I'm back from the city's purchasing office. They want a reception robot with a screen for their citizens' offices. It greets people, shows forms on a 24 inch portrait touchscreen, reads the visitor's card, calls staff by video and leads the way to the counter. It carries nothing. The desks are short of staff, and visitors get lost.

Two hospital groups join the tender, so plan for 200 a year. The ceiling is €8,000 each, so our own cost must stay under €4,000. Samples will be measured against every figure here. The caretaker must be able to change the battery with one hand tool, without lifting the robot.

- At most 480 mm wide, 520 long, 1350 high and 50 kg. It turns round within 650 mm.
- Everything visitors touch lies 350 to 1150 mm up, for wheelchair users.
- 1.2 m/s, on ramps of 5°, over 20 mm thresholds (the building code's limit) and 35 mm lift gaps. Dry indoor floors.
- From full speed it stops within 0.5 m on the level. A touch at 0.3 m/s stays under 300 N.
- It sees obstacles over at least 300° around it, and stands on a 10° tilt.
- It survives 150 N on the screen, 150 N forward at the top of its back, 200 N on its stop button, and 300 N on its front at shin height.
- 8 hours on standby with the screen half bright.

Two things are given. The city's charging docks have two sprung contacts, one above the other, 113 and 139 mm above the floor, plus on top. The screen is the open-frame one we stock for kiosks: glass 324 × 556, 34.6 deep, four M4 holes on a 100 mm square (VESA 100).

We are kiosk builders. Two fitters must finish four robots a week, and there is €40,000 of tooling money for the whole robot.

# The design

**Two energies and one long lever**

1. I budget 45 kg, or 441 N. A 5° ramp pulls with 441 × sin 5° = 38 N. At 0.3 m/s the robot holds 2.0 J, at 1.2 m/s 32 J. A bumper can take the first but not the second, so full speed is only for floor that the sensors see free. The hardest push on the structure is 150 N at the top, with about 1 m of lever down to the base.

**Turning within 650 mm**

2. Two driven wheels stand at mid length. With the wheels at one end of a 460 mm body, the far corners would swing at about 410 mm radius, 820 mm across. In the middle, the furthest corner swings at 274 mm, 547 mm across.

3. Four swivel casters carry the ends. With six wheels fixed rigidly, any dip would unload a drive wheel, so the drive wheels are sprung: 12 mm down, 2 mm up to a rubber buffer. Two springs of 47 N plus the unit's own weight give 122 N a wheel. The casters keep about 200 N and hold the scanner level.

4. Each wheel carrier slides upright on two 12 mm hardened posts. A trailing arm is cheaper, but drive and braking torque would change its tyre load. If one wheel takes the whole 441 N, its 41.5 mm overhang gives 18 N m, roughly 240 N at either end of each long ball bush, which is rated at 657 N.

5. The motors are 5.5 inch hub servo motors, direct drive. A gearmotor would have to fit the 30 mm between battery tray and carrier. The ramp asks 38 × 0.07 / 2 = 1.3 N m a wheel, against 4 rated. Pushing at a threshold on a floor of friction 0.6 asks 5.1, against a peak of 10. 1.2 m/s is 164 rpm.

**A touch on the shins**

6. The bumper stands 16 mm ahead of the cover and slides 12 mm on two pins. Its springs rise from 26 to 237 N and take 1.6 J. The switches trip after 2 mm, and the braking wheels take 74 N × 10 mm = 0.7 J more. That exceeds 2.0 J, and the 2.1 J of the 47 kg as drawn, so in a square hit the bumper stops short of its guides, provided that the brakes bite within 2.8 mm of the switch point.

**Seeing under the body**

7. A scanner in the nose would see about half the circle. I leave a 30 mm slot all round between base and body, with the scanner standing in it. Corner posts would cast several shadows. A single aluminium riser, 23 to 26 mm wide and 192 long, hides only about 20°. It stands 32 mm off the middle. Four M6 screws at each end hold it, and the cables rise through it. Tipping the robot sideways takes some 65 N at 1 m height, which puts about 1.2 kN on each screw.

**A frame for the pushes, a skin for the looks**

8. A self-supporting skin would need thick walls and ribs, hence costly moulds. Instead, 15 pieces of 20 × 20 × 2 steel tube and two flats are welded on a 4 mm steel floor. This is kiosk work and needs no moulds.

9. The screen leans back 12°, with its picture about 500 to 1020 mm up. The card pad sits below it at 436 mm. The stop button is at 745 mm, at the waist of the back, where two tubes hanging from the frame's top back it up.

10. The camera sits in a fixed head above the screen. A turning head would cost a drive and a bearing, and the base already turns on the spot. The microphones lie in the neck's collar.

**Skins within the tooling money**

11. Five outer skins are vacuum formed in 3 mm ABS. Injection moulds for skins up to 900 mm high wouldn't fit €40,000, and hand-laid glass fibre would take the fitters' hours. Forming asks for draft: 1.5° on the body, which parts in a seam down each side, and 1° on base and bumper. Formed walls scatter, so the fixing blocks are bonded in a jig, which sets them to the frame.

**Power and stopping**

12. The battery is 25.6 V, 16 Ah, 410 Wh. The stop button makes the driver brake without software; 0.9 s later two relays in series cut it off. Braking is held to 2.6 N m a wheel to limit the lift of the rear casters.

13. Motor leads have a loop for the suspension's travel. Power, network and stop leads rise through the riser. Stop button and fan part at a plug on the rear shell.

**How it is made**

- Pan, deck, hatch and floor: steel sheet, laser cut and bent where needed.
- Wheel carriers and riser: milled aluminium. Pillars and neck post: turned.
- Head, neck, bumper guides, blocks and bosses: PA12, printed from powder, since 200 to 1,200 a year pay for no mould.
- Light diffusers and card pad: printed resin.
- Bought: motors, driver, casters, battery, computers, screen, cameras, scanner, speakers, fan, switches.

**Assembly and service**

1. Fit sensors, casters, driver, pillars and wheel slides to the pan. The deck comes down on the springs and preloads them.
2. Clamp the motors in from below; they come out the same way.
3. Fit base cover and bumper, then the two slot liners.
4. Bolt the welded frame on the riser. Add screen, electronics tray and neck post.
5. Fit the front shell, screwed from behind, then neck, head and rear shell.
6. Slide the battery in from behind, then fit hatch and rear cover.

**Check against the brief**

- Size: met as drawn, 428 × 460 × 1200 of 480 × 520 × 1350, over fenders, bumper and contacts. Turning: met as drawn, 547 of 650 mm. The larger base that toppling asks for misses both.
- Mass: to be weighed. 45 kg is the budget; the parts as drawn add up to some 47 kg, still under 50. Whether the larger base stays under it must be checked.
- Touch heights: met, 413 to 1020 mm, inside 350 to 1150.
- Speed and ramp: met. The ramp asks 1.3 of 4 N m, and 38 of the 146 N that the tyres grip; 164 rpm lies under the 358 that 150 W give at 4 N m.
- 20 mm threshold: to be tested, square on at 0.3 m/s. From rest it won't climb: the front casters need about 2.4 × 98 = 235 N, and the tyres grip with 146 N. Halted there, it must back off and take a run; if that fails the test, it needs larger casters.
- 35 mm gap: met; a caster sinks 5 mm, and drawing the front pair out takes 0.64 × 98 = 63 N of the 146.
- Stopping: to be tested. With the 47 kg as drawn, 47 × 1.2² / (2 × 74) = 0.46 m leaves the driver 35 ms to react. Down the ramp it is about 1.0 m with the driver braking throughout; that takes 1.7 s, so after a press of the stop button the motors brake the last part through a resistor alone, and the robot creeps on down the ramp instead of standing. With the centre of mass 400 mm up, braking tips with 74 × 0.4 = 30 N m and the casters hold (461 - 244) × 0.132 = 29, so the rear ones would lift; the larger base must cure that.
- Touch force: missed near the bumper's ends and at the sides; square on, to be tested. A square hit stays under 237 N if the brakes bite in time; a hit near one end works mostly one spring. Only the front is covered, and it is no crash buffer at full speed. One spring and the brakes take 1.5 of the 2.0 J, so bumper and sides must get a foam facing, its thickness to be tested. Foam at the rear would keep the contacts, 11 mm proud, off the dock, so backward the robot may go only 0.1 m/s, with 0.2 J; that touch is to be tested too.
- View: met, about 340° where 300° are asked.
- 10° tilt: to be tested. With the centre of mass over the axle and at most 400 mm up (an estimate), it leans up to 5° further fore and aft. 400 × tan 15.3° = 109 mm, inside the casters' 129.
- Toppling: missed. 150 N at 1.1 m gives 165 N m; with the 5° lean the weight holds 441 × (0.129 - 0.037) = 41 forward or backward, and 65 sideways. 150 N at the picture's top, 1.02 m up, gives 153 backward. Even ballasted to 50 kg, the front casters must bear over 165 / 490 = 0.34 m ahead of the axle and the rear ones 153 / 490 = 0.31 m behind it, so the base must outgrow both the 520 mm and the 650 mm turning circle, and the drive wheels must drop further than 12 mm to reach the floor at a ramp's foot.
- Screen: met on paper, 20 MPa in the rails with the push in the middle. At the picture's upper corner, rails 3 mm thick would see about 275 MPa, over the steel's 235, if their ends could turn. So they are 4 mm thick, for 275 × (3/4)² = 155 MPa, without counting on their welds.
- Push at the head: each neck bracket screw pulls 150 × 142 / (2 × 7) = 1.5 kN on its rivet nut; to be tested.
- Stop button: met in the frame, 100 × 265 / 725 = 37 MPa in each hanging tube, of the steel's 235; the 3 mm shell round the button is to be tested.
- Bumper: met at the bar's height, 54 MPa in the bar, of the aluminium's 240; at the hem, where the skin is free, to be tested. Above the bumper's 101 mm the push lands on the sensor panel or the body's chin: not shown, their bending must be worked out.
- Standby: not shown. 0.9 × 410 / 42 W = 8.8 h is under a tenth above the 8 asked, and the 42 W leave out fan, amplifier, motor driver and relay coils. The whole draw and the battery's ageing must be worked out, and may ask for a larger pack. At full brightness, 50 W, it lasts 7.4 h.
- Dock and screen mounts: met; contacts at 113 and 139 mm, plus on top, and four rail holes on a 100 mm square, 34.6 mm behind the glass's front.
- Battery change: met; eight screws, one 3 mm key, robot on its wheels.
- Cost and tooling: not costed; before release they must be, against €4,000 a robot and €40,000. Formed skins, printed small parts, hub motors and the tube frame serve them. Four a week: to be tested.

Two weak spots stay open. A side push of about 20 N at 1 m lifts two casters, and the robot leans 3° until it stands on its drive wheels; the larger base must set its casters wider apart. The other is free rolling: the motors have no friction brake, and switched off on a ramp the robot could run someone down. So the resistor that brakes the motors after a stop stays connected when the robot is switched off. It still creeps down a ramp, how fast is to be tested, so the drive wheels need brakes that close without current; until then it must be parked on the level. Pushed by hand, it moves slowly too. The body's sideways sway on one narrow riser is to be tested.

The larger base with its longer wheel travel, the wheel brakes and the foam facing aren't in the model that follows yet, and they hold up its release. So does the threshold test, since larger casters would change the chassis. How far may the base outgrow your 520 mm, and its turning circle your 650?

design.py (build123d, millimetres) builds the pieces and their assembly, and ends with product, the parts list, where each made piece names the folder of its shop programs. Its other words: bodies: what moves as one, the first standing still; joins: how the copies of a body hold; joints: a tree, each at 0 in the pose drawn; flexible: thin and springy; stops: copies that meet at the end of a range; followers: pushed along until they touch; rolls: how it runs on the floor; springs: their two ends; cables: drawn only; order: each copy with the way it comes from, and how far; show: about six seconds of the product at work; along: threaded on before the wire is fixed; yearly: how many are made in a year; spec: the ratings, loads, sizes and flows of such a product; drives: what moves each axis. Part 1 of 4:

FILE: design.py
"""Reception robot: a differential-drive base, a wedge-shaped body with a 24 inch portrait screen, and a camera head."""
import math
from functools import cache

from build123d import *


# The robot faces -y. The origin lies on the floor under the middle of the drive axle.
SIDES = (1, -1)
UP, DOWN, FRONT, BACK = (0, 0, 1), (0, 0, -1), (0, -1, 0), (0, 1, 0)
ON, UNDER = (Align.CENTER, Align.CENTER, Align.MIN), (Align.CENTER, Align.CENTER, Align.MAX)
PITCH = {3: 0.5, 4: 0.7, 5: 0.8, 6: 1.0, 8: 1.25}  # ISO metric coarse
CLEAR = {3: 3.4, 4: 4.5, 5: 5.5, 6: 6.6}
WALL = 3  # all formed shells
EDGE_BREAK = 0.4  # cut edges of steel plate that a hand meets

# Drive wheels: 5.5 inch hub servo motors
WHEEL_R, WHEEL_W, TRACK = 70, 45, 333
RIM_R, MAGNET_R, STATOR_R, STACK = 52, 48.5, 45, 16  # inside of the motor
AXLE_D, AXLE_FLATS, AXLE_BORE, AXLE_GRIP = 15, 13, 9, 28

# Suspension: each wheel's carrier slides upright on two posts
CARRIER_X, CARRIER_W, CARRIER_L, CARRIER_LIP, HORN_L = 125, 30, 114, 3, 32
DROOP, RISE = 12, 2  # a wheel follows a dip, but meets its buffer at once: pushed sideways, the robot stands on the wheels' track after 3 degrees
POST_Y, POST_D, POST_HOLE = 42, 12, 13
BUSH_OD, BUSH_L = 21, 57  # LM12LUU
CAP_W, CAP_L, CAP_T, CAP_GAP = 28, 40, 8, 0.5
CAP_HOLES = [(x, y) for x in (-7, 7) for y in (-14, 14)]
STOP_D, STOP_BORE, STOP_T = 26, 11.2, 3
BUFFER_D, BUFFER_TIP, BUFFER_H, BUFFER_PLATE, BUFFER_M, BUFFER_STUD = 30, 25.2, 15, 2, 8, 20
SPRING_OD, SPRING_WIRE, SPRING_COILS, SPRING_FREE = 16, 1.5, 10, 77

# Casters
CASTER_X, CASTER_YS, CASTER_R, CASTER_W, CASTER_TRAIL = 95, (-155, 152), 32.5, 43, 23
CASTER_FORK, CASTER_STEM = 62, 12

# Chassis
PAN_T, PAN_Z, PAN_HALF, WELL_Y, SHELF_Z = 3, 33, 141, 87, 85
LIP_Y, LIP_HALF, LIP_TOP = 205, 100, 156
JAMB_X, HATCH_HALF, HATCH_LOW, HATCH_FLANGE, HATCH_SCREW_ZS = 94, 120, 91.5, 80, (110, 145)
TAB_W, TAB_LOW = 16, 36
DECK_Z, DECK_T, DECK_INSET = 160, 5, 10
DECK_NOTCH_X0, DECK_NOTCH_X1, DECK_NOTCH_Y = -18, 108, 164  # open to the rear, for the leads of battery and charging panel
PILLAR_X, PILLAR_Y, PILLAR_D, TOMMY_D, PILLAR_HOLE = 145, 168, 14, 4, 7  # ISO 273 coarse: bends lie between the holes
END_THREAD = 16  # depth of the M6 threads in posts and pillars
DECK_GROMMET, GROMMET_AT = (35, 28, 40), (4, -113)  # hole, bore, lip
DROP_GROMMET, DROP_GROMMET_X, DROP_GROMMET_Y = (16, 10, 19), 166, 140
SMALL_GROMMET, BUMP_GROMMET_X, BUMP_GROMMET_Y = (11, 8, 13), 176, -131
BATTERY, BATTERY_Y, BATTERY_GRIP = (156, 240, 65), 32, (80, 40, 20)  # eight cells 33 x 140 and their protection board: 410 Wh in 2.4 l
BAY_T, BAY_PLAY, BAY_LIP, BAY_Y0, BAY_Y1, BAY_END = 1.5, 0.75, 12, -104, 165, (100, 55)
PAD, PAD_T, PAD_SQUEEZE = (90, 40), 5, 1.6
CLINCH = {4: (5.4, 7.9), 5: (6.4, 8.7)}  # self-clinching nuts: hole, body
CLIP_RISE = 4.5  # from a tie mount's foot to the middle of its loop
MOTOR_CLIP_YS, MOTOR_CLIP_Z, SENSOR_CLIP_X, SENSOR_CLIP_Y, DECK_CLIP_XS, DECK_CLIP_Y = (15, -55), 122, 105, -140, (DROP_GROMMET_X, -8), 45
DRIVER, DRIVER_Y, DRIVER_HOLES = (150, 80, 31), -146, (138, 50)
NAV, NAV_AT, NAV_HOLES = (110, 80, 27), (-115, -105), (100, 60)
DROP, DROP_HOLES, DROP_SPOTS = (13, 36, 10), 28, [(138, -197, 90), (159, 181.5, 52)]  # front and rear: x, y, turn
DROP_SHROUD, DROP_SLOT = (6, 11, 5), (7, 12)  # each sensor's socket stands up through the shelf
STANDOFF_H, POWER_STANDOFF_H, BOARD_T, BOARD_EDGE = 8, 6, 1.6, 4.5
POWER_BOARD, POWER_AT = (150, 130), (85, 91)
REST_D, REST_TIP, REST_INSET = 10, 8.4, 7  # a rubber foot on the deck bears the board's rear edge, between its fuses
CONTROL_BOARD, CONTROL_AT = (100, 80), (100, -105)
POWER_PLUGS = {  # side entry: the way that each faces, and its place along that edge
    "switch": (90, 56), "contacts": (90, 39), "socket": (90, 22), "battery": (90, -13), "computer": (180, -41), "stop": (180, 2), "body": (180, 25),
    "halt": (270, -45), "controller": (270, -20), "driver": (270, 18)}
CONTROL_PLUGS = {
    "computer": (180, -24), "driver": (180, -13.5), "drop 1": (180, -4), "drop 2": (180, 5.5), "bump 1": (180, 14), "bump 2": (180, 21.5),
    "power": (90, 28), "dock": (90, 11), "drop 4": (90, 1.5), "drop 3": (90, -8), "light 1": (270, 20), "light 2": (270, -15)}
PAN_TOP, SHELF_TOP, DECK_TOP = PAN_Z + PAN_T, SHELF_Z + PAN_T, DECK_Z + DECK_T
CARRIER_LOW = PAN_TOP + STOP_T + DROOP
SPRING_Z, HORN_TOP = CARRIER_LOW + BUSH_L + CARRIER_LIP, DECK_Z - RISE - BUFFER_H
BATTERY_Z, BAY_X = SHELF_TOP + BAY_T, BATTERY[0] / 2 + BAY_PLAY + BAY_T
BAY_STOP = BATTERY_Y - BATTERY[1] / 2 - PAD_T + PAD_SQUEEZE
JAMB_Y = LIP_Y - PAN_T

# Base cover
COVER_HALF, COVER_END, COVER_TOP, HEM_Z, COVER_DRAFT = 196, 214, 198, 29, 1
FRONT_R, REAR_R = 80, 85
FENDER_RISE, FENDER_RAMP, FENDER_TOP, FENDER_HALF, FENDER_LEAN, FENDER_R, FENDER_BLEND = 15, 20, 171, 91, 6, 42, 10
COVER_SCREW_Y, COVER_SCREW_Z = 116, 47
COVER_SEAM, COVER_GAP = COVER_END - REAR_R, 0.3  # the rear cover comes off backward and the base cover forward
SPACER, SPACER_X, SPACER_Z, SPACER_HOLES, BOND_LINE = (16, 58), 86, 125, 42, 0.2
PANEL_HALF, PANEL_LOW, PANEL_LEAN, PANEL_R, PANEL_GAP = 148, 115, 4.5, 28, 0.3
WINDOW, WINDOW_Z, WINDOW_R = (156, 42), 141, 12
FRAME_T, FRAME_LAP = 2.5, 8  # behind the black panel
LIGHT_X, LIGHT_H, LIGHT_LAP, STRIP_W, STRIP_T = 158, 9, 8, 8, 1
LIGHT_ROOM, LIGHT_WALL = 7, 2  # from each diffuser back to the wall that carries its LED strip
LINER_T, LINER_GAP = 3, 0.3
LINER_POSTS = [(s * x, y) for x, y in ((172, -16), (95, -188), (172, 16), (125, 188)) for s in SIDES]
DEPTH_CAMERA, DEPTH_Z, DEPTH_EARS, DEPTH_EYES = (90, 25, 25), 134, 106, (-33, -20, -7, 18)
LIDAR_Y, LIDAR_D, LIDAR_TOP, LIDAR_BODY, LIDAR_HOLES = -166, 42, 213, (54, 54, 27), 44
LIDAR_WINDOW_Z, LIDAR_WINDOW_H, LIDAR_WINDOW_SUNK = 204, 6, 0.5

# Bumper
BUMPER_AHEAD, BUMPER_TOP, BUMPER_END, BUMPER_EDGE, BUMPER_CORNER, BUMPER_GAP = 16, 101, -136, 5, 20, 3
BUMPER_TRAVEL, BUMPER_LAP, NOTCH_END, NOTCH_R = 12, 4.5, -138, 12  # its ends lap over the cover's notch, and slide back outside the cover
GUIDE_X, GUIDE_Z, GUIDE_D, GUIDE_L, GUIDE_SLOT, GUIDE_W = 161, 65, 8, 80, (11, 8.4), 20  # the pins lie at half the bumper's height
BAR_T, BAR_W, BAR_Y, BAR_THREAD = 12, 15, -188, 13
RETURN_OD, RETURN_WIRE, RETURN_COILS, RETURN_L, RETURN_FREE = 14.5, 2, 9.5, 41, 42.5
RETURN_POCKET = RETURN_OD + 1.5
SWITCH_X, SWITCH, SWITCH_PANEL, PLUNGER_D, PLUNGER_OUT, PLUNGER_TRAVEL = 177.5, (11, 15, 30), 2, 5, 16, 13  # it switches after 2 of the bumper's 12
GUIDE_SCREW_X, GUIDE_SCREW_YS, GUIDE_EAR = 144, (-146, -116), 8

# Charging panel at the rear
DOCK, DOCK_Z, DOCK_WALL, DOCK_ROUND_X = (140, 56, 11), 126, 2.5, 52
DOCK_HOLES, SOCKET_WELL, SOCKET_SUNK = (124, 42), 32, 7  # the socket ends 7.5 behind the contacts' crowns
CONTACT, CONTACT_CROWN, CONTACT_PITCH, CONTACT_HOLES, TERMINAL_HOLE = (70, 8, 11), 4, 26, 44, 7
RECEIVER = (24, 10, 8)

# Post across the lidar slot
RISER_X, RISER_W, RISER_STEP, RISER_Y0, RISER_Y1, RISER_R = -31.5, 23, 3, -72, 120, 8
RISER_BOLTS, RISER_PINS, PIN_D, PIN_L, PIN_OUT = (-60, -18, 20, 108), (-40, 44), 5, 12, 3.5
DUCT_Y, DUCT, ARCH_H, RISER_THREAD = 78, (13, 36), 24, 19

# Body
FLOOR_Z, FLOOR_T, BODY_TOP, BODY_HALF, BODY_END = 228, 4, 1126, 200, 215
SEAM_Y, SHELL_DRAFT, SHELL_GAP = 57, 1.5, 0.3  # the two formed shells meet in a seam down each side
CROWN_R, SHOULDER_R, FRONT_EDGE, REAR_EDGE = 480, 102, 15, 20
LEAN, FACE_Y, FACE_Z, SWEEP_R, SWEEP_Z = 12, -68.5, 760, 110, 440
WAIST_Y, WAIST_Z, BACK_R, HIP_R, HIP_ANGLE = 85, 745, 3600, 1500, 8.5
HEEL_R = 300
OPENING, OPENING_R, RECESS, RECESS_LAND, RECESS_BEVEL, RECESS_BLEND = (309, 539), 7, 4, 2, 8, 5
SLOT_H, SLOT_Z, SLOT_PITCH, SLOT_ROWS = 4, 1081, 10, 4
SLOT_COLUMNS = [(0, 16), (20, 16), (40, 16), (60, 16), (79.5, 14), (97.5, 14), (113.5, 9), (126, 9)]  # from the middle, length
CLOTH = (284, 46, 0.5)  # black, behind the slots
GRILLE_Y, GRILLE_Z, GRILLE_HOLE, GRILLE_RINGS = -4, 336, 6, ((0, 1), (10, 6), (20, 12), (30, 16))
READER_Z, READER_PAD, READER_RISE, READER_LEAN, READER_HOLE, READER_DEEP = 436, (52, 47), 3, 16, (44, 38), 5
FAN_Z, FAN, FAN_T, FAN_HOLES, VENT_PITCH, VENT_LENGTHS = 620, 60, 15, 50, 7.5, (26, 44, 52, 54, 52, 44, 26)
BUTTON_Z, BUTTON_HOLE, BUTTON_TRAVEL = WAIST_Z, 22.5, 5
SHELL_PLUG, SHELL_PLUG_Z = (36, 22, 10), 690
BODY_LOW = FLOOR_Z + FLOOR_T

# Frame of the body and what it carries
TUBE, TUBE_WALL, TUBE_R = 20, 2, 3
RIVET_HOLE, RIVET_SINK, HEAD_HOLE = 6, 8, 8  # M4 rivet nuts lie flush in a countersink; a screw's head passes through a tube's far wall
HANGER_X, HANGER_Z = 32, BUTTON_Z - 15
UPRIGHT_X, UPRIGHT_BACK, REAR_POST_X, REAR_POST_Y, FRAME_TOP = 110, 59, 172, 44, 1010
SILL_Y, TIE_Y = -137, -40
RAIL, VESA = (2 * UPRIGHT_X + 10, 40, 4), 100
LUG_H, LUG_Z, FRONT_LUG_X, REAR_LUG_X = 48, 266, 84, 56
BLOCK_ZS, BLOCK, BLOCK_DEEP, INSERT_L = (520, 880), (24, 30), 14, 8
BOSS_ZS, BOSS_D, BOSS_BORE, BOSS_FLOOR, BOSS_FOOT = (WAIST_Z, 940), 14, 8.5, 4, 36
SCREEN, GLASS_T, GLASS_GAP, PICTURE, GASKET_T, GASKET_SQUEEZE = (324, 556), 3, 1.2, (299, 531), 5, 1.6
SCREEN_R, GASKET_OPENING = 8, (OPENING[0] + 1, OPENING[1] + 3)
TRAY, TRAY_T, TRAY_V, TRAY_HOLES = (240, 240), 2, -215, (2 * UPRIGHT_X, 190)
TRAY_STANDOFF_D = 4.2
MODULES = {"Computer": ((0, 48), (140, 100)), "Display driver": ((-48, -60), (100, 56)), "Amplifier": ((56, -60), (68, 50))}
SPEAKER, SPEAKER_HOLES, SPEAKER_RING, SPEAKER_AHEAD = 78, 63, (84, 10), 6  # ahead of its grille, so that its box clears the rear post
SPEAKER_FLANGE, BOX_DEEP, BOX_WALL = 0.8, 40, 2.5
BOSS_L = WAIST_Y - WALL - REAR_POST_Y - TUBE / 2
GLASS_BACK = RECESS + WALL + GASKET_T - GASKET_SQUEEZE
SCREEN_T = UPRIGHT_BACK - TUBE / 2 - RAIL[2] - GLASS_BACK

# Neck and head
HEAD, HEAD_Z, HEAD_R, HEAD_BACK_R, HEAD_WALL = (153, 56), 1172, 27.5, 20, 2.5
HEAD_Y0, RING_Y0, RING_Y1, HEAD_Y1 = 2, 18, 29, 102
VISOR, VISOR_Z, VISOR_T, LENS_D = (142, 41), 1174, 2, 10
COLLAR_ROWS = [(1122, 82, 44), (1125, 72, 43.5), (1128.5, 63, 43), (1132.5, 56, 42.5)]  # height, half width, half depth: it blends out into the crown
COLLAR_RIM = [(0, 45), (30, 38), (55, 27), (75, 14.5), (81.5, 0)]  # a quarter of its outline: the blend ends in a rim 1 thick or more
NECK_ROWS = [(1132.5, 40.5, 35), (1136, 41.5, 35.5), (1140, 44.5, 37), (1144, 48.5, 39)]
NECK_GAP, CROWN_HOLE = 1.5, 60  # the collar stands clear of the shells, for the scatter of the welded frame
NECK_D, NECK_BORE, NECK_PCD, NECK_Z, NECK_THREAD, NECK_WEB, NECK_PAD = 30, 14, 22, 1056, 13, 3, 38
SPIGOT_D, SPIGOT_BORE, SPIGOT_PLAY = 13, 10.6, 0.4  # the neck's cable bush
HAT_T, HAT_HALF, HAT_DEEP, HAT_HOLE_X = 3, 40, 64, 50
MIC_BOARD, MIC_BORE, MIC_PCD, MIC_PLUG = (100, 76), 33, 48, (0, 24)
MIC_INSET, MIC_ANGLE, MIC_PORT, MIC_ROOM, MIC_POCKET, MIC_GASKET, MIC_SQUEEZE = 5, 55, 1.5, 6.4, 0.7, 2, 0.6
STRIP_INSET, STRIP_WALL = 9.1, 1.2  # the wall inside the light ring that carries its LED strip
MOUNT_T, MOUNT_Y, HEAD_SCREW_X, CAMERA, CAMERA_HOLES = 3, 30, 54, (40, 30, 14), 30
HEAD_LOW = HEAD_Z - HEAD[1] / 2
MOUNT_Z = HEAD_LOW + HEAD_WALL + 1
MIC_Z = BODY_TOP + NECK_GAP


def sin(angle):
    return math.sin(math.radians(angle))


def cos(angle):
    return math.cos(math.radians(angle))


def tan(angle):
    return math.tan(math.radians(angle))


def facing(point, way, x=None):
    """A place whose z points that way."""
    return Plane(point, x_dir=x or ((0, 1, 0) if abs(way[0]) > 0.5 else (1, 0, 0)), z_dir=way).location


def across(y):
    """The plane across the robot at y; it faces the front."""
    return Plane.XZ.offset(-y)


def grid(dx, dy):
    return [Pos(x * dx / 2, y * dy / 2) for y in SIDES for x in SIDES]


def circle_of(r, count, start=0):
    return [Pos(r * cos(start + 360 * k / count), r * sin(start + 360 * k / count)) for k in range(count)]


def corners(size):
    """The screw holes of a circuit board."""
    return grid(size[0] - 2 * BOARD_EDGE, size[1] - 2 * BOARD_EDGE)


def face_y(z):
    return FACE_Y + (z - FACE_Z) * tan(LEAN)


def flare(z):
    """How far the base cover stands out at that height, from its draft."""
    return (COVER_TOP - z) * tan(COVER_DRAFT)


def on_cover(side, y, z):
    return facing((side * (COVER_HALF + flare(z)), y, z), (side * cos(COVER_DRAFT), 0, sin(COVER_DRAFT)), (0, side, 0))


def on_flank(side, y, z):
    """A place on the outside of the front shell's side wall."""
    way = Vector(side * cos(SHELL_DRAFT), -sin(SHELL_DRAFT), 0)
    return Plane((side * (BODY_HALF - (SEAM_Y - y) * tan(SHELL_DRAFT)), y, z), x_dir=Vector(UP).cross(way), z_dir=way).location


def on_back(z):
    """A place on the outside of the rear shell, above its heel."""
    radius = BACK_R if z > WAIST_Z else HIP_R
    angle = math.degrees(math.asin((z - WAIST_Z) / radius))
    return facing((0, WAIST_Y + radius * (1 - cos(angle)), z), (0, cos(angle), -sin(angle)), (-1, 0, 0))


FLIP = Rot(180, 0, 0)
FACE = facing((0, FACE_Y, FACE_Z), (0, -cos(LEAN), sin(LEAN)))
READER_FACE = facing((0, face_y(READER_Z), READER_Z), (0, -cos(READER_LEAN), sin(READER_LEAN)))
TRAY_AT = FACE * Pos(0, TRAY_V, -UPRIGHT_BACK - TUBE / 2) * Rot(0, 180, 0)
DOCK_AT = facing((0, LIP_Y, DOCK_Z), BACK, (-1, 0, 0))
DOCK_FACE = DOCK_AT * Pos(0, 0, DOCK[2])
POSTS = [(s * CARRIER_X, k * POST_Y) for s in SIDES for k in SIDES]
DROP_GROMMETS = [(s * DROP_GROMMET_X, DROP_GROMMET_Y) for s in SIDES]
BUMP_GROMMETS = [(s * BUMP_GROMMET_X, BUMP_GROMMET_Y) for s in SIDES]
PILLARS = [(s * PILLAR_X, k * PILLAR_Y) for s in SIDES for k in SIDES]
CASTERS = [(s * CASTER_X, y) for y in CASTER_YS for s in SIDES]
DROPS = [Pos(s * x, y, SHELF_Z) * Rot(0, 0, s * turn) * FLIP for x, y, turn in DROP_SPOTS for s in SIDES]
HUBS = [facing((s * TRACK / 2, 0, WHEEL_R), (s, 0, 0), (0, s, 0)) for s in SIDES]
BAR_THREADS = [facing((s * GUIDE_X, BAR_Y, GUIDE_Z), BACK) for s in SIDES]
SWITCHES = [facing((s * SWITCH_X, BAR_Y + PLUNGER_OUT, GUIDE_Z), FRONT) for s in SIDES]
COVER_SCREWS = [on_cover(s, k * COVER_SCREW_Y, COVER_SCREW_Z) for s in SIDES for k in SIDES]
SPACERS = [facing((s * SPACER_X, LIP_Y, SPACER_Z), BACK, (-1, 0, 0)) for s in SIDES]
SPACER_FEET = [at * Pos(0, k * SPACER_HOLES / 2) for at in SPACERS for k in SIDES]
REAR_COVER_SCREWS = [at * Pos(0, 0, COVER_END + flare(at.position.Z - 5) - LIP_Y) for at in SPACER_FEET]
GRILLES = [on_flank(s, GRILLE_Y, GRILLE_Z) for s in SIDES]
GRILLE_HOLES = [at * spot for at in GRILLES for r, count in GRILLE_RINGS for spot in circle_of(r, count)]
SPEAKERS = [on_flank(s, GRILLE_Y - SPEAKER_AHEAD, GRILLE_Z) * Pos(0, 0, -WALL - SPEAKER_RING[1]) for s in SIDES]
SLOTS = [(s * x, SLOT_Z - row * SLOT_PITCH, length) for row in range(SLOT_ROWS) for x, length in SLOT_COLUMNS[:None if row else -1] for s in (SIDES if x else (1,))]
VENTS = [(FAN_Z + (k - 3) * VENT_PITCH, length) for k, length in enumerate(VENT_LENGTHS)]
LIGHT_SPAN = 90 - math.degrees(math.asin((LIGHT_X - COVER_HALF + FRONT_R) / FRONT_R))
LIGHTS = [Pos(s * (COVER_HALF - FRONT_R), FRONT_R - COVER_END, COVER_TOP) * Rot(0, 0, -90 + s * (90 - LIGHT_SPAN / 2)) for s in SIDES]
BOSSES = [(s * REAR_LUG_X, BODY_END - WALL - BOSS_L, LUG_Z) for s in SIDES]
BOSSES += [(s * HANGER_X, REAR_POST_Y + TUBE / 2, BUTTON_Z) for s in SIDES]  # these carry a blow on the stop button
BOSSES += [(s * REAR_POST_X, REAR_POST_Y + TUBE / 2, z) for z in BOSS_ZS for s in SIDES]
BLOCKS = [Pos(s * REAR_POST_X, REAR_POST_Y - TUBE / 2, z) * Rot(0, 90 - 90 * s, 0) * Rot(-90, 0, 0) for z in BLOCK_ZS for s in SIDES]
CHIN_BLOCKS = [facing((s * FRONT_LUG_X, WALL - BODY_END + BLOCK_DEEP, LUG_Z), BACK) for s in SIDES]
NECK_HOLES = circle_of(NECK_PCD / 2, 3, 90)
MIC_HOLES = circle_of(MIC_PCD / 2, 3, 270)
MICROPHONES = [Rot(0, 0, end) * Pos((MIC_BOARD[0] - MIC_BOARD[1]) / 2, 0) * Rot(0, 0, k * MIC_ANGLE) * Pos(MIC_BOARD[1] / 2 - MIC_INSET, 0) for end in (0, 180) for k in (-1, 0, 1)]
MIC_AT = Pos(0, SEAM_Y, MIC_Z)

# Threads in sheet, tapped or in a clinch nut, each at the face that its screw enters
HATCH_FEET = [facing((s * (JAMB_X + HATCH_HALF) / 2, JAMB_Y, z), BACK) for s in SIDES for z in HATCH_SCREW_ZS]
DRIVER_FEET = [Pos(0, DRIVER_Y, SHELF_TOP) * at for at in grid(*DRIVER_HOLES)]
DROP_FEET = [at * Pos(0, k * DROP_HOLES / 2) for at in DROPS for k in SIDES]
GUIDE_FEET = [Pos(s * GUIDE_SCREW_X, y, SHELF_Z) * FLIP for s in SIDES for y in GUIDE_SCREW_YS]
DEPTH_FEET = [facing((s * DEPTH_EARS / 2, PAN_T - LIP_Y, DEPTH_Z), BACK) for s in SIDES]
DOCK_FEET = [DOCK_AT * at for at in grid(*DOCK_HOLES)]
PAN_THREADS = [(at, 3) for at in DROP_FEET + DEPTH_FEET]
PAN_NUTS = {4: HATCH_FEET + DRIVER_FEET + GUIDE_FEET, 5: [at * Pos(0, 0, -WALL) for at in COVER_SCREWS]}
PAN_NUT_HOLES = [(at, CLINCH[d][0]) for d, places in PAN_NUTS.items() for at in places]
HATCH_THREADS, HATCH_NUT_HOLES = [(at, 3) for at in DOCK_FEET], [(at, CLINCH[5][0]) for at in SPACER_FEET]
POWER_FEET = [Pos(*POWER_AT, DECK_TOP) * at for at in corners(POWER_BOARD)]
NAV_FEET = [Pos(*NAV_AT, DECK_TOP) * at for at in grid(*NAV_HOLES)]
CONTROL_FEET = [Pos(*CONTROL_AT, DECK_TOP) * at for at in corners(CONTROL_BOARD)]
LINER_FEET = [Pos(x, y, DECK_TOP) for x, y in LINER_POSTS]
DECK_THREADS = [(at, 4) for at in NAV_FEET] + [(at, 3) for at in POWER_FEET + CONTROL_FEET + LINER_FEET]
TRAY_STANDOFFS = [(Pos(*centre, TRAY_T) * at, TRAY_STANDOFF_D) for centre, size in MODULES.values() for at in corners(size)]


def bent(points, t):
    """The section of a sheet t thick along its middle line, bent at an inside radius of t."""
    points = [Vector(p) for p in points]
    ways = [(b - a).normalized() for a, b in zip(points, points[1:])]
    left = [Vector(-way.Y, way.X) * t / 2 for way in ways]
    with BuildSketch() as section:
        with BuildLine():
            Line(points[0] + left[0], points[0] - left[0])
            Line(points[-1] + left[-1], points[-1] - left[-1])
            for s in SIDES:
                here = points[0] + left[0] * s
                for k, corner in enumerate(points[1:-1]):
                    reach = 1.5 * t * tan(ways[k].get_angle(ways[k + 1]) / 2)
                    start, end = corner - ways[k] * reach + left[k] * s, corner + ways[k + 1] * reach + left[k + 1] * s
                    Line(here, start)
                    TangentArc(start, end, tangent=ways[k])
                    here = end
                Line(here, points[-1] + left[-1] * s)
        make_face()
    return section.sketch


@cache
def blind_thread(d, depth):
    """The room of a tapped blind hole: lead-in, thread, run-out of four pitches and the drill's point."""
    r, core, floor = d / 2, (d - PITCH[d]) / 2, depth + 4 * PITCH[d]
    with BuildPart() as room:
        with BuildSketch(Plane.XZ):
            Polygon((0, 0), (0, -floor - core * tan(20)), (core, -floor), (core, -depth), (r, -depth), (r, -0.3), (r + 0.3, 0), align=None)
        revolve(axis=Axis.Z)
    return room.part


def drill_through(part, holes, t):
    """The sheet with its holes, each (place, diameter)."""
    return part.cut(*[Solid.make_cylinder(d / 2, t + 1, Plane(at * Pos(0, 0, -t - 0.5))) for at, d in holes])


def rim_of(faces):
    """The edges round a patch of faces."""
    edges = [e for f in faces for e in f.edges()]
    return [e for e in edges if sum(e.is_same(other) for other in edges) == 1]


# ---- The skin: outer bodies, and the same bodies t further in ----

def base_plan(grow):
    with BuildSketch() as plan:
        Rectangle(2 * (COVER_HALF + grow), 2 * (COVER_END + grow))
        fillet(plan.vertices().group_by(Axis.Y)[0], FRONT_R + grow)
        fillet(plan.vertices().group_by(Axis.Y)[-1], REAR_R + grow)
    return plan.sketch


@cache
def tub(t, low=HEM_Z - 5, high=COVER_TOP + 5):
    with BuildPart() as body:
        with BuildSketch(Plane.XY.offset(low)):
            add(base_plan(flare(low) - t))
        extrude(amount=high - low, taper=COVER_DRAFT)
    return body.part


@cache
def base_skin(t, low=HEM_Z - 5, high=COVER_TOP + 5):
    """The tub with a fender over each drive wheel."""
    ramp = math.degrees(math.atan(FENDER_RISE / FENDER_RAMP))
    grow = 1 / tan(ramp) - t * tan(ramp / 2)  # the ramp starts 1 inside the wall
    top, bottom = FENDER_TOP - HEM_Z + grow, low - HEM_Z - 60
    half = [FENDER_HALF + grow - v * tan(FENDER_LEAN) for v in (bottom, top)]
    with BuildPart() as body:
        add(tub(t, low - 30, high))
        for side in SIDES:
            with BuildSketch(Plane(on_cover(side, 0, HEM_Z)).offset(-t - 1)) as outline:
                Polygon((-half[0], bottom), (half[0], bottom), (half[1], top), (-half[1], top), align=None)
                fillet(outline.vertices().group_by(Axis.Y)[-1], FENDER_R + grow)
            extrude(amount=FENDER_RISE + 1, taper=90 - ramp)
        split(bisect_by=Plane.XY.offset(low - 10))
        for rise, radius in ((FENDER_RISE, FENDER_BLEND - t), (0, FENDER_BLEND + t)):
            planes = [Plane(on_cover(side, 0, HEM_Z)).offset(rise - t) for side in SIDES]
            fillet([e for e in body.edges() if low < e.center().Z < FENDER_TOP + 1 and abs(e.center().Y) < FENDER_HALF + 10
                    and any(all(abs(p.to_local_coords(e @ k).Z) < 0.01 for k in (0, 0.5, 1)) for p in planes)], radius)
        split(bisect_by=Plane.XY.offset(low))
    return body.part


@cache
def bumper_skin(t, low=HEM_Z - 5):
    with BuildPart() as body:
        with Locations((0, BUMPER_LAP - BUMPER_AHEAD)):
            add(tub(t - BUMPER_LAP, low, BUMPER_TOP - t))
        fillet(body.edges().group_by(Axis.Z)[-1], BUMPER_EDGE - t)
    return body.part


def panel_outline(grow):
    """The black panel as seen from the front, run on past the top of the cover."""
    low, top = PANEL_LOW - grow, COVER_TOP + 12
    half = [PANEL_HALF + grow - (COVER_TOP - z) * tan(PANEL_LEAN) for z in (low, top)]
    with BuildSketch() as outline:
        Polygon((-half[0], low), (half[0], low), (half[1], top), (-half[1], top), align=None)
        fillet(outline.vertices().group_by(Axis.Y)[0], PANEL_R + grow)
    return outline.sketch


def bumper_outline(top=BUMPER_TOP + 1, end=BUMPER_END, r=BUMPER_CORNER + 1):
    """The bumper, or its notch in the cover, as seen from the side: y, z."""
    with BuildSketch() as outline:
        with Locations((end, top)):
            Rectangle(120, 90, align=(Align.MAX, Align.MAX))
        fillet(outline.vertices().group_by(Axis.Y)[-1].sort_by(Axis.X)[-1], r)
    return outline.sketch


def tower(way, t, low):
    """One half of the body before its face or back is cut: the arch, drafted from the seam, with round upright corners."""
    centre_x = BODY_HALF - SHOULDER_R
    span = math.degrees(math.asin(centre_x / (CROWN_R - SHOULDER_R)))
    centre_z = BODY_TOP - CROWN_R + (CROWN_R - SHOULDER_R) * cos(span)
    with BuildPart() as body:
        with BuildSketch():
            with BuildLine():
                CenterArc((0, BODY_TOP - CROWN_R), CROWN_R - t, 90 - span, 2 * span)
                CenterArc((centre_x, centre_z), SHOULDER_R - t, 0, 90 - span)
                CenterArc((-centre_x, centre_z), SHOULDER_R - t, 90 + span, 90 - span)
                Polyline((BODY_HALF - t, centre_z), (BODY_HALF - t, low), (t - BODY_HALF, low), (t - BODY_HALF, centre_z))
            make_face()
        extrude(amount=BODY_END - way * SEAM_Y - t, dir=UP, taper=SHELL_DRAFT)
        fillet(body.faces().sort_by(Axis.Z)[-1].edges().sort_by(Axis.Y)[1:], (FRONT_R if way < 0 else REAR_R) - t)
    return facing((0, SEAM_Y, 0), (0, way, 0), (-way, 0, 0)) * body.part


@cache
def front_skin(t, low=BODY_LOW - 50):
    """Upright chin, hollow sweep and leaning face, with the bevelled recess of the screen."""
    centre = (face_y(SWEEP_Z) - SWEEP_R * cos(LEAN), SWEEP_Z + SWEEP_R * sin(LEAN))
    with BuildPart() as body:
        add(tower(-1, t, low))
        with BuildSketch(Plane.YZ):
            with BuildLine():
                sweep_arc = CenterArc(centre, SWEEP_R + t, -90, 90 - LEAN)
                top = sweep_arc @ 1 + Vector(sin(LEAN), cos(LEAN)) * (BODY_TOP - SWEEP_Z + 60)
                Polyline(sweep_arc @ 1, top, (centre[0], top.Y), sweep_arc @ 0)
            make_face()
        extrude(amount=BODY_HALF + 10, both=True, mode=Mode.SUBTRACT)
        fillet(rim_of([f for f in body.faces() if abs(f.center().X) < 1 and f.center().Z > centre[1] - SWEEP_R and f.normal_at().Y < -0.3]), FRONT_EDGE - t)
        slope = math.degrees(math.atan(RECESS / RECESS_BEVEL))
        grow = RECESS_LAND + RECESS_BEVEL + 1 / tan(slope) + t * tan(slope / 2)
        with BuildSketch(Plane(FACE).offset(1 - t)):
            RectangleRounded(OPENING[0] + 2 * grow, OPENING[1] + 2 * grow, OPENING_R + grow)
        extrude(amount=RECESS + 1, dir=-Plane(FACE).z_dir, taper=90 - slope, mode=Mode.SUBTRACT)
        fillet(body.faces().sort_by_distance(FACE.position)[0].edges(), RECESS_BLEND + t)
    return body.part


@cache
def rear_skin(t, low=BODY_LOW - 50):
    """The hollow back, which sweeps out to a heel over the base."""
    with BuildPart() as body:
        add(tower(1, t, low))
        with BuildSketch(Plane.YZ):
            with BuildLine():
                back = JernArc((WAIST_Y - t, WAIST_Z), (0, 1), BACK_R + t, -7)
                hip = JernArc(back @ 0, (0, -1), HIP_R + t, HIP_ANGLE)
                heel = JernArc(hip @ 1, hip % 1, HEEL_R + t, 60)
                Polyline(heel @ 1, ((heel @ 1).X, (back @ 1).Y), back @ 1)
            make_face()
        extrude(amount=BODY_HALF + 10, both=True, mode=Mode.SUBTRACT)
        fillet(rim_of([f for f in body.faces() if abs(f.center().X) < 1 and f.center().Z > GRILLE_Z and f.normal_at().Y > 0.5]), REAR_EDGE - t)
    return body.part


# ---- Shells and covers ----

def screen_opening():
    """As seen from the front: x, z."""
    with BuildSketch() as outline:
        with Locations((0, FACE_Z - RECESS * sin(LEAN))):
            RectangleRounded(OPENING[0], OPENING[1] * cos(LEAN), OPENING_R)
    return outline.sketch


def reader_opening(gap=0):
    with BuildSketch() as outline:
        with Locations((0, READER_Z)):
            RectangleRounded(READER_HOLE[0] - 2 * gap, READER_HOLE[1] - 2 * gap, 4)
    return outline.sketch


def make_front_shell():
    with BuildPart() as shell:
        add(front_skin(0))
        add(front_skin(WALL, BODY_LOW - 60), mode=Mode.SUBTRACT)
        split(bisect_by=Plane.XY.offset(BODY_LOW + SHELL_GAP))
        split(bisect_by=across(SEAM_Y - SHELL_GAP))
        with BuildSketch(Plane.XZ.offset(TUBE - SEAM_Y)):
            add(screen_opening())
            add(reader_opening())
            for x, z, length in SLOTS:
                with Locations((x, z)):
                    SlotOverall(length, SLOT_H)
        extrude(amount=BODY_END + SEAM_Y, mode=Mode.SUBTRACT)
        with Locations(*GRILLE_HOLES):
            Cylinder(GRILLE_HOLE / 2, 4 * WALL, mode=Mode.SUBTRACT)
        with Locations((0, SEAM_Y, BODY_TOP)):  # half of the hole under the collar
            Cylinder(CROWN_HOLE / 2, 4 * WALL, mode=Mode.SUBTRACT)
    return shell.part


def make_rear_shell():
    with BuildPart() as shell:
        add(rear_skin(0))
        add(rear_skin(WALL, BODY_LOW - 60), mode=Mode.SUBTRACT)
        split(bisect_by=Plane.XY.offset(BODY_LOW + SHELL_GAP))
        split(bisect_by=across(SEAM_Y + SHELL_GAP), keep=Keep.BOTTOM)
        with BuildSketch(Plane.XZ.offset(-SEAM_Y)):  # vents of the fan and recessed screws
            for z, length in VENTS:
                with Locations((0, z)):
                    SlotOverall(length, SLOT_H)
            with Locations(*[(x, z) for x, _, z in BOSSES]):
                Circle(BOSS_BORE / 2)
        extrude(amount=-BODY_END, mode=Mode.SUBTRACT)
        with Locations(*[on_back(FAN_Z) * at for at in grid(FAN_HOLES, FAN_HOLES)]):
            Cylinder(CLEAR[4] / 2, 4 * WALL, mode=Mode.SUBTRACT)
        with Locations(facing((on_back(BUTTON_Z) * Pos(0, 0, -WALL / 2)).position, BACK)):  # 22 mm panel hole to IEC 60947-5-1
            Cylinder(BUTTON_HOLE / 2, 4 * WALL, mode=Mode.SUBTRACT)
        with Locations((0, SEAM_Y, BODY_TOP)):
            Cylinder(CROWN_HOLE / 2, 4 * WALL, mode=Mode.SUBTRACT)
    return shell.part


def make_base_cover():
    with BuildPart() as cover:
        add(base_skin(0, HEM_Z, COVER_TOP))
        add(base_skin(WALL), mode=Mode.SUBTRACT)
        split(bisect_by=across(COVER_SEAM - COVER_GAP))
        with BuildSketch(Plane.XZ):
            add(panel_outline(0))
        extrude(amount=BODY_END + 10, mode=Mode.SUBTRACT)
        with BuildSketch(Plane.YZ):
            add(bumper_outline(BUMPER_TOP + BUMPER_GAP, NOTCH_END, NOTCH_R))
        extrude(amount=BODY_HALF + 10, both=True, mode=Mode.SUBTRACT)
        with BuildSketch(*[Plane(at) for at in LIGHTS]):
            Polygon((0, 0), *[(2 * FRONT_R * cos(LIGHT_SPAN / 2), s * 2 * FRONT_R * sin(LIGHT_SPAN / 2)) for s in (-1, 1)], align=None)
        extrude(amount=-LIGHT_H, mode=Mode.SUBTRACT)
        with Locations(*COVER_SCREWS):
            Cylinder(CLEAR[5] / 2, 4 * WALL, mode=Mode.SUBTRACT)
    return cover.part


def dock_opening():
    with BuildSketch() as outline:
        RectangleRounded(DOCK[0] + 2, DOCK[1] + 2, 7)
    return outline.sketch


def make_rear_cover():
    with BuildPart() as cover:
        add(tub(0, HEM_Z, COVER_TOP))
        add(tub(WALL), mode=Mode.SUBTRACT)
        split(bisect_by=across(COVER_SEAM + COVER_GAP), keep=Keep.BOTTOM)
        with BuildSketch(Plane(DOCK_AT)):
            add(dock_opening())
        extrude(amount=2 * DOCK[2], mode=Mode.SUBTRACT)
        with Locations(*REAR_COVER_SCREWS):
            Cylinder(CLEAR[5] / 2, 4 * WALL, mode=Mode.SUBTRACT)
    return cover.part


@cache
def make_cover_spacer():
    """Bonded inside the rear cover; the screws clamp it against the battery hatch."""
    with BuildPart() as spacer:
        with BuildSketch():
            SlotOverall(SPACER[1], SPACER[0], rotation=90)
            with GridLocations(0, SPACER_HOLES, 1, 2):
                Circle(CLEAR[5] / 2 + 0.2, mode=Mode.SUBTRACT)
        extrude(amount=COVER_END - LIP_Y)
        split(bisect_by=Plane(Pos(0, 0, COVER_END + flare(SPACER_Z) - WALL - BOND_LINE - LIP_Y) * Rot(-COVER_DRAFT, 0, 0)), keep=Keep.BOTTOM)
    return spacer.part


def bumper_lip():
    """The inner edge of the bumper's top lip. It slides in under the cover, stops short of the pan's lip, and runs out into the bumper's ends."""
    grow = flare(BUMPER_TOP)
    with BuildSketch() as plan:
        RectangleRounded(2 * (COVER_HALF + grow + BUMPER_LAP - WALL), 2 * (COVER_END + grow + BUMPER_GAP), FRONT_R)
    return plan.sketch


def make_bumper():
    with BuildPart() as bumper:
        add(bumper_skin(0, HEM_Z))
        add(bumper_skin(WALL), mode=Mode.SUBTRACT)
        with BuildSketch(Plane.XY.offset(HEM_Z)):
            add(bumper_lip())
        extrude(amount=BUMPER_TOP, mode=Mode.SUBTRACT)
        with BuildSketch(Plane.YZ):
            add(bumper_outline())
        extrude(amount=BODY_HALF + 10, both=True, mode=Mode.INTERSECT)
    return bumper.part


def camera_window():
    with BuildSketch() as outline:
        with Locations((0, WINDOW_Z)):
            RectangleRounded(*WINDOW, WINDOW_R)
    return outline.sketch


PANEL_FACE = Plane(facing((0, -COVER_END, COVER_TOP), (0, -cos(COVER_DRAFT), sin(COVER_DRAFT))))
PANEL_BEND = FRONT_R + flare(PANEL_LOW)


def make_sensor_panel():
    """A flat blank whose ends are bent round the cover's corners."""
    with BuildPart() as former:
        with BuildSketch(Plane(PANEL_FACE.origin, PANEL_FACE.x_dir, -PANEL_FACE.y_dir)):
            with Locations((0, -PANEL_BEND - 5)):
                RectangleRounded(2 * (COVER_HALF - FRONT_R + PANEL_BEND), 2 * PANEL_BEND + 10, PANEL_BEND)
        extrude(amount=COVER_TOP - BUMPER_TOP)
        with BuildSketch(Plane.XZ.offset(COVER_END - FRONT_R)):
            add(panel_outline(-PANEL_GAP))
            add(camera_window(), mode=Mode.SUBTRACT)
        extrude(amount=FRONT_R + 10, mode=Mode.INTERSECT)
    with BuildPart() as panel:
        add(Solid.thicken(Shell([f for f in former.faces() if f.normal_at().Y < -0.8]), -WALL))
    return panel.part


def make_panel_frame():
    """Bonded inside the cover; the sensor panel is bonded on it, and the depth camera looks through it."""
    with BuildPart() as frame:
        add(tub(WALL, HEM_Z, COVER_TOP - LINER_T - 1))
        add(tub(WALL + FRAME_T), mode=Mode.SUBTRACT)
        with BuildSketch(Plane.XZ):
            add(panel_outline(FRAME_LAP - 2))
            with Locations((0, DEPTH_Z)):
                RectangleRounded(DEPTH_CAMERA[0] + 4, DEPTH_CAMERA[1] - 1, 8, mode=Mode.SUBTRACT)
            with Locations((0, WINDOW_Z + 37)):
                RectangleRounded(2 * PANEL_HALF - 50, 14, 5, mode=Mode.SUBTRACT)
            with Locations(*[(s * 107, WINDOW_Z + 3) for s in SIDES]):
                RectangleRounded(36, 36, 8, mode=Mode.SUBTRACT)
        extrude(amount=BODY_END + 10, mode=Mode.INTERSECT)
    return frame.part


STRIP_R = FRONT_R - WALL - LIGHT_WALL - LIGHT_ROOM


@cache
def make_corner_light():
    """Fills its notch in the cover, and is bonded behind the wall by its apron. The LED strip lies on the far wall of its trough and shines outward."""
    outer, inner, low = FRONT_R, FRONT_R - WALL, LIGHT_H + LIGHT_LAP
    gap, top, apron = LIGHT_H - 0.2, -LINER_T - 0.5, inner - LIGHT_WALL
    with BuildPart() as light:
        with BuildSketch(Plane.XZ.rotated((0, 0, 0.2 - LIGHT_SPAN / 2))):
            Polygon((outer, 0), (inner, 0), (inner, top), (apron, top), (apron, LIGHT_WALL - low), (STRIP_R, LIGHT_WALL - low), (STRIP_R, top), (STRIP_R - LIGHT_WALL, top), (STRIP_R - LIGHT_WALL, -low),
                    (inner + low * tan(COVER_DRAFT) - 0.02, -low), (inner + gap * tan(COVER_DRAFT) - 0.02, -gap), (outer + gap * tan(COVER_DRAFT), -gap), align=None)
        revolve(axis=Axis.Z, revolution_arc=LIGHT_SPAN - 0.4)
        with Locations((STRIP_R - LIGHT_WALL / 2, 0, 0)):  # notch for the lead
            Box(2 * LIGHT_WALL, 4, LINER_T + STRIP_W, align=UNDER, mode=Mode.SUBTRACT)
    return light.part


LINER_THREADS = [(Pos(x, y, COVER_TOP), 6.8) for x, y in LINER_POSTS]


def riser_plan(step, grow=0):
    with BuildSketch() as plan:
        with Locations((RISER_X - step / 2, (RISER_Y0 + RISER_Y1) / 2)):
            RectangleRounded(RISER_W + step + 2 * grow, RISER_Y1 - RISER_Y0 + 2 * grow, RISER_R + grow)
    return plan.sketch


def liner_half(end):
    """The liner parts at the riser, so that each half lifts and slides out of the slot with the body in place"""
    with BuildPart() as liner:
        with BuildSketch(Plane.XY.offset(COVER_TOP - LINER_T)):
            add(base_plan(-WALL - LINER_GAP))
            add(riser_plan(RISER_STEP, 0.5), mode=Mode.SUBTRACT)
            with Locations((0, LIDAR_Y)):
                Circle(LIDAR_D / 2 + 1, mode=Mode.SUBTRACT)
        extrude(amount=LINER_T)
        with Locations(*[at for at, _ in LINER_THREADS]):  # for ISO 10642 M3
            CounterSinkHole(CLEAR[3] / 2, LINER_THREADS[0][1] / 2, counter_sink_angle=90)
        split(bisect_by=Plane((0, end * LINER_GAP / 2, 0), z_dir=(0, end, 0)))
    return liner.part


def make_slot_liner():
    return liner_half(-1)


def make_rear_slot_liner():
    return liner_half(1)


def make_charging_panel():
    with BuildPart() as panel:
        with BuildSketch():
            RectangleRounded(DOCK[0], DOCK[1], 6)
        extrude(amount=DOCK[2])
        chamfer(panel.edges().group_by(Axis.Z)[-1], 0.6)
        with BuildSketch():
            RectangleRounded(DOCK[0] - 2 * DOCK_WALL, DOCK[1] - 2 * DOCK_WALL, 3.5)
            with Locations(*grid(*DOCK_HOLES)):
                Circle(6, mode=Mode.SUBTRACT)
        extrude(amount=DOCK[2] - DOCK_WALL, mode=Mode.SUBTRACT)
        with Locations((-DOCK_ROUND_X, 0, DOCK[2] - 1)):  # the socket's well
            Cylinder(SOCKET_WELL / 2 + 1.8, SOCKET_SUNK + DOCK_WALL - 1, align=UNDER)
        with Locations((0, 0, DOCK[2])):
            with Locations(*grid(*DOCK_HOLES)):
                CounterBoreHole(CLEAR[3] / 2, 3.25, 4)
            with Locations(*grid(CONTACT_HOLES, CONTACT_PITCH)):
                Hole(CLEAR[3] / 2)
            with GridLocations(0, CONTACT_PITCH, 1, 2):  # the terminals pass freely
                Hole(TERMINAL_HOLE / 2)
            with Locations((DOCK_ROUND_X, 0)):  # 23 mm round rocker switch
                Hole(11.5)
            with Locations((-DOCK_ROUND_X, 0)):  # GX20 socket
                CounterBoreHole(10.1, SOCKET_WELL / 2, SOCKET_SUNK)
            Box(RECEIVER[0] - 7.6, RECEIVER[1] - 3.6, 2 * DOCK[2], mode=Mode.SUBTRACT)
    return panel.part


CONTACT_THREADS = [(Pos(x, 0) * FLIP, depth) for x, depth in ((-CONTACT_HOLES / 2, 5), (0, 7), (CONTACT_HOLES / 2, 5))]  # the terminal screws into the middle one


@cache
def make_charging_contact():
    length, width, high = CONTACT
    with BuildPart() as contact:
        with BuildSketch(Plane.XZ) as outline:
            with BuildLine():
                Polyline((-length / 2, high - CONTACT_CROWN), (-length / 2, 0), (length / 2, 0), (length / 2, high - CONTACT_CROWN))
                ThreePointArc((length / 2, high - CONTACT_CROWN), (0, high), (-length / 2, high - CONTACT_CROWN))
            make_face()
            fillet(outline.vertices().group_by(Axis.Y)[-1], 4)
        extrude(amount=width / 2, both=True)
        for at, depth in CONTACT_THREADS:
            add(at * blind_thread(3, depth), mode=Mode.SUBTRACT)
    return contact.part


def make_grille_cloth():
    with BuildPart() as cloth:
        with BuildSketch():
            SlotOverall(*CLOTH[:2])
        extrude(amount=CLOTH[2])
    return cloth.part


def make_reader_pad():
    with BuildPart() as pad:
        with BuildSketch(Plane(READER_FACE).offset(READER_RISE)):
            RectangleRounded(*READER_PAD, 2)
        extrude(amount=-READER_RISE - READER_DEEP)
        fillet(pad.faces().sort_by(Axis(Plane(READER_FACE).origin, Plane(READER_FACE).z_dir))[-1].edges(), 0.8)
        with BuildSketch(Plane.XZ):
            add(reader_opening(0.3))
        plug = extrude(amount=BODY_END, mode=Mode.PRIVATE)
        add(front_skin(0) - plug, mode=Mode.SUBTRACT)
    return pad.part


@cache
def make_speaker_ring():
    with BuildPart() as ring:
        with BuildSketch():
            RectangleRounded(SPEAKER_RING[0], SPEAKER_RING[0], 11)
            Circle(SPEAKER / 2, mode=Mode.SUBTRACT)
            with Locations(*grid(SPEAKER_HOLES, SPEAKER_HOLES)):
                Circle(1.4, mode=Mode.SUBTRACT)
        extrude(amount=SPEAKER_RING[1])
    return ring.part


BOX_LEADS = [facing((s * 3, -SPEAKER_RING[0] / 2, -22), FRONT) for s in SIDES]


@cache
def make_speaker_box():
    """Shuts the back of a speaker off from the body. Its rim lies on the ring, and its corner posts clamp the speaker's flange."""
    with BuildPart() as box:
        with BuildSketch():
            RectangleRounded(SPEAKER_RING[0], SPEAKER_RING[0], 11)
        extrude(amount=-BOX_DEEP)
        with BuildSketch() as room:
            RectangleRounded(SPEAKER_RING[0] - 2 * BOX_WALL, SPEAKER_RING[0] - 2 * BOX_WALL, 11 - BOX_WALL)
        extrude(amount=-SPEAKER_FLANGE, mode=Mode.SUBTRACT)
        with BuildSketch():
            add(room.sketch)
            with Locations(*grid(SPEAKER_HOLES + 4, SPEAKER_HOLES + 4)):
                Circle(BOSS_BORE, mode=Mode.SUBTRACT)
        extrude(amount=BOX_WALL - BOX_DEEP, mode=Mode.SUBTRACT)
        with Locations(*[Pos(0, 0, -BOX_DEEP) * at * FLIP for at in grid(SPEAKER_HOLES, SPEAKER_HOLES)]):
            CounterBoreHole(2, 3.75, BOX_DEEP - SPEAKER_FLANGE - BOSS_FLOOR)
        with Locations(*BOX_LEADS):
            Hole(1.3, 2 * BOX_WALL)
    return box.part


# Blocks and bosses are screwed to a jig that stands for the frame and bonded there with a gap-filling acrylic, which takes up the scatter of the formed wall.
def insert_seat():
    """For a brass M4 insert, with room for the screw's tip behind it."""
    return Solid.make_cylinder(2.5, INSERT_L + 4, Plane.XY.offset(-INSERT_L - 4))

@cache
def make_side_block():
    """Bonded on the front shell's side wall; the frame's screw draws it against a rear post."""
    wall = BODY_HALF - WALL - REAR_POST_X - (SEAM_Y - REAR_POST_Y + TUBE / 2) * tan(SHELL_DRAFT)
    with BuildPart() as block:
        with BuildSketch(Plane.XZ):
            Polygon((-7, 0), (-7, -BLOCK_DEEP), (wall - 4, -2 * BLOCK_DEEP), (wall - 2 * BLOCK_DEEP * tan(SHELL_DRAFT), -2 * BLOCK_DEEP), (wall, 0), align=None)
        extrude(amount=BLOCK[0] / 2, both=True)
        with Locations(*[(0, s * 10, -4) for s in SIDES]):  # cored between the boss and the foot
            Box(2 * wall - 8, 10, 2 * BLOCK_DEEP, align=UNDER, mode=Mode.SUBTRACT)
        add(insert_seat(), mode=Mode.SUBTRACT)
    return block.part


@cache
def make_chin_block():
    with BuildPart() as block:
        with BuildSketch(Plane.XY.offset(-BLOCK_DEEP)):
            RectangleRounded(BLOCK[1], BLOCK[1], 4)
        extrude(amount=4)
        Cylinder(BOSS_D / 2, BLOCK_DEEP, align=UNDER)
        add(insert_seat(), mode=Mode.SUBTRACT)
    return block.part


def screw_boss(foot):
    """A well for a recessed screw; its floor bears on the frame, its foot is bonded on the rear shell at that place."""
    with BuildPart() as boss:
        Cylinder(BOSS_D / 2, foot.position.Z + 2, align=ON)
        with BuildSketch(Plane(foot)):
            SlotOverall(BOSS_FOOT, BOSS_D + 0.4, rotation=90)
        extrude(amount=-3)
        split(bisect_by=Plane(foot), keep=Keep.BOTTOM)
        with Locations((0, 0, BOSS_FLOOR)):
            Cylinder(BOSS_BORE / 2, 3 * BOSS_L, align=ON, mode=Mode.SUBTRACT)
        Cylinder(CLEAR[4] / 2, 3 * BOSS_FLOOR, mode=Mode.SUBTRACT)
    return boss.part


@cache
def make_short_boss():
    return screw_boss(Pos(0, 0, BOSS_L))


@cache
def make_long_boss():
    return screw_boss(facing((0, *BOSSES[-1][1:]), BACK, (-1, 0, 0)).inverse() * on_back(BOSS_ZS[1]) * Pos(0, 0, -WALL))


# ---- Neck and head ----

def head_section(inset, r=HEAD_R):
    with BuildSketch() as section:
        with Locations((0, HEAD_Z)):
            RectangleRounded(HEAD[0] - 2 * inset, HEAD[1] - 2 * inset, r - inset)
    return section.sketch


def microphone_plan(grow):
    with BuildSketch() as plan:
        SlotOverall(MIC_BOARD[0] + 2 * grow, MIC_BOARD[1] + 2 * grow)
    return plan.sketch


def collar_plan():
    with BuildSketch() as plan:
        with BuildLine():
            Spline(*COLLAR_RIM, tangents=((1, 0), (0, -1)))
            mirror(about=Plane.XZ)
            mirror(about=Plane.YZ)
        make_face()
    return plan.sketch


def make_neck():
    """A stalk on a flat-topped collar. The microphone ring lies in the collar and listens through six ports round the stalk."""
    foot_z, *foot = COLLAR_ROWS[0]
    seat, ceiling = MIC_Z + BOARD_T, MIC_Z + BOARD_T + MIC_GASKET - MIC_SQUEEZE
    with BuildPart() as neck:
        for rows in (NECK_ROWS, COLLAR_ROWS):
            for z, a, b in rows:
                with BuildSketch(Plane((0, SEAM_Y, z))):
                    Ellipse(a, b)
            loft()
        with BuildSketch(Plane((0, SEAM_Y, foot_z))):
            Ellipse(*foot)
        extrude(amount=-10)
        with BuildSketch(Plane((0, SEAM_Y, HEAD_Z))):
            add(collar_plan())
        extrude(amount=-HEAD[1], mode=Mode.INTERSECT)
        add(Pos(0, 0, NECK_GAP) * front_skin(0), mode=Mode.SUBTRACT)
        with Locations(facing((0, SEAM_Y, BODY_TOP + NECK_GAP - CROWN_R), BACK)):  # the rear shell slides out under it
            Cylinder(CROWN_R, 2 * foot[1], align=ON, mode=Mode.SUBTRACT)
        with BuildSketch(Plane((0, SEAM_Y, ceiling))):
            add(microphone_plan(0.4))
        extrude(amount=-15, mode=Mode.SUBTRACT)
        with Locations((0, SEAM_Y, ceiling)):
            with Locations(*MICROPHONES):
                Cylinder(MIC_ROOM / 2, MIC_POCKET, align=ON, mode=Mode.SUBTRACT)
                Cylinder(MIC_PORT / 2, COLLAR_ROWS[-1][0] - ceiling, align=ON, mode=Mode.SUBTRACT)
        with BuildSketch(Plane((0, SEAM_Y, HEAD_LOW - NECK_WEB))):  # hollow round a sleeve that slides on the post
            Ellipse(NECK_ROWS[0][1] - 3, NECK_ROWS[0][2] - 3)
            Circle(NECK_D / 2 + 3, mode=Mode.SUBTRACT)
            Circle(NECK_D / 2 + 0.2)
        extrude(amount=-30, mode=Mode.SUBTRACT)
        with Locations(*[Pos(0, SEAM_Y, seat) * at for at in MIC_HOLES]):  # bosses of the microphone board
            Cylinder(3.5, HEAD_LOW - NECK_WEB - seat, align=ON)
            Cylinder(1.15, 10, align=ON, mode=Mode.SUBTRACT)
        with Locations((0, SEAM_Y, HEAD_LOW)):  # the pad that the head slides onto
            Box(NECK_PAD, NECK_PAD, MOUNT_Z - HEAD_LOW, align=ON)
        with Locations((0, SEAM_Y, MOUNT_Z)):  # a spigot pilots the camera mount and keeps the cables off its edge
            Cylinder(SPIGOT_D / 2, MOUNT_T + 1, align=ON)
            chamfer(neck.edges().group_by(Axis.Z)[-1], 0.3)
            Hole(SPIGOT_BORE / 2, 10)
            with Locations(*NECK_HOLES):
                Hole(CLEAR[4] / 2, 10)
    return neck.part


def make_microphone_gasket():
    """Seals each microphone to its port"""
    with BuildPart() as gasket:
        with BuildSketch():
            add(microphone_plan(0))
            add(microphone_plan(-2 * MIC_INSET), mode=Mode.SUBTRACT)
            with Locations(*MICROPHONES):
                Circle(MIC_ROOM / 2, mode=Mode.SUBTRACT)
        extrude(amount=MIC_GASKET)
    return gasket.part


def make_head_front():
    with BuildPart() as front:
        with BuildSketch(across(HEAD_Y0)):
            add(head_section(0))
        extrude(amount=HEAD_Y0 - RING_Y0)
        fillet(front.edges().group_by(Axis.Y)[0], 4)
        with BuildSketch(across(HEAD_Y0 + VISOR_T + HEAD_WALL)):
            add(head_section(HEAD_WALL))
        extrude(amount=-RING_Y0, mode=Mode.SUBTRACT)
        with BuildSketch(across(HEAD_Y0)):
            with Locations((0, VISOR_Z)):
                SlotOverall(VISOR[0] + 0.4, VISOR[1] + 0.4)
        extrude(amount=-VISOR_T, mode=Mode.SUBTRACT)
        with Locations(facing((0, HEAD_Y0, VISOR_Z), FRONT)):
            Hole(LENS_D / 2 + 3)
        with Locations(*[facing((s * HEAD_SCREW_X, MOUNT_Y, HEAD_Z), BACK) for s in SIDES]):
            Cylinder(4, MOUNT_Y - HEAD_Y0 - VISOR_T - 1, align=UNDER)
            Hole(1.15, 10)
    return front.part


HEAD_LEAD_Z = HEAD_Z + HEAD[1] / 2 - STRIP_INSET + STRIP_T + 1.25


def make_light_ring():
    """Trapped between the head's halves, with a spigot into each. The LED strip lies round its inner wall and shines outward."""
    with BuildPart() as ring:
        with BuildSketch(across(RING_Y0)):
            add(head_section(0))
        extrude(amount=RING_Y0 - RING_Y1)
        with BuildSketch(across(RING_Y0 - 2)):
            add(head_section(HEAD_WALL + 0.2))
        extrude(amount=RING_Y0 - RING_Y1 - 4)
        with BuildSketch(across(HEAD_Y0)):
            add(head_section(HEAD_WALL + 1.6))
        extrude(amount=-RING_Y1 - 4, mode=Mode.SUBTRACT)
        for inset, length in ((HEAD_WALL + 1, STRIP_WALL), (STRIP_INSET, RING_Y1 - RING_Y0)):  # web and inner wall
            with BuildSketch(across(RING_Y1)):
                add(head_section(inset))
                add(head_section(STRIP_INSET + STRIP_WALL), mode=Mode.SUBTRACT)
            extrude(amount=length)
        with Locations(facing((2, RING_Y1, HEAD_LEAD_Z), BACK)):
            Hole(1.5, 2 * STRIP_WALL)
    return ring.part


def head_back_body(inset):
    with BuildPart() as body:
        for y, r in ((RING_Y1, HEAD_R), (HEAD_Y1 - inset, HEAD_BACK_R)):
            with BuildSketch(across(y)):
                add(head_section(inset, r))
        loft()
        fillet(body.edges().group_by(Axis.Y)[-1], 5 - inset)
    return body.part
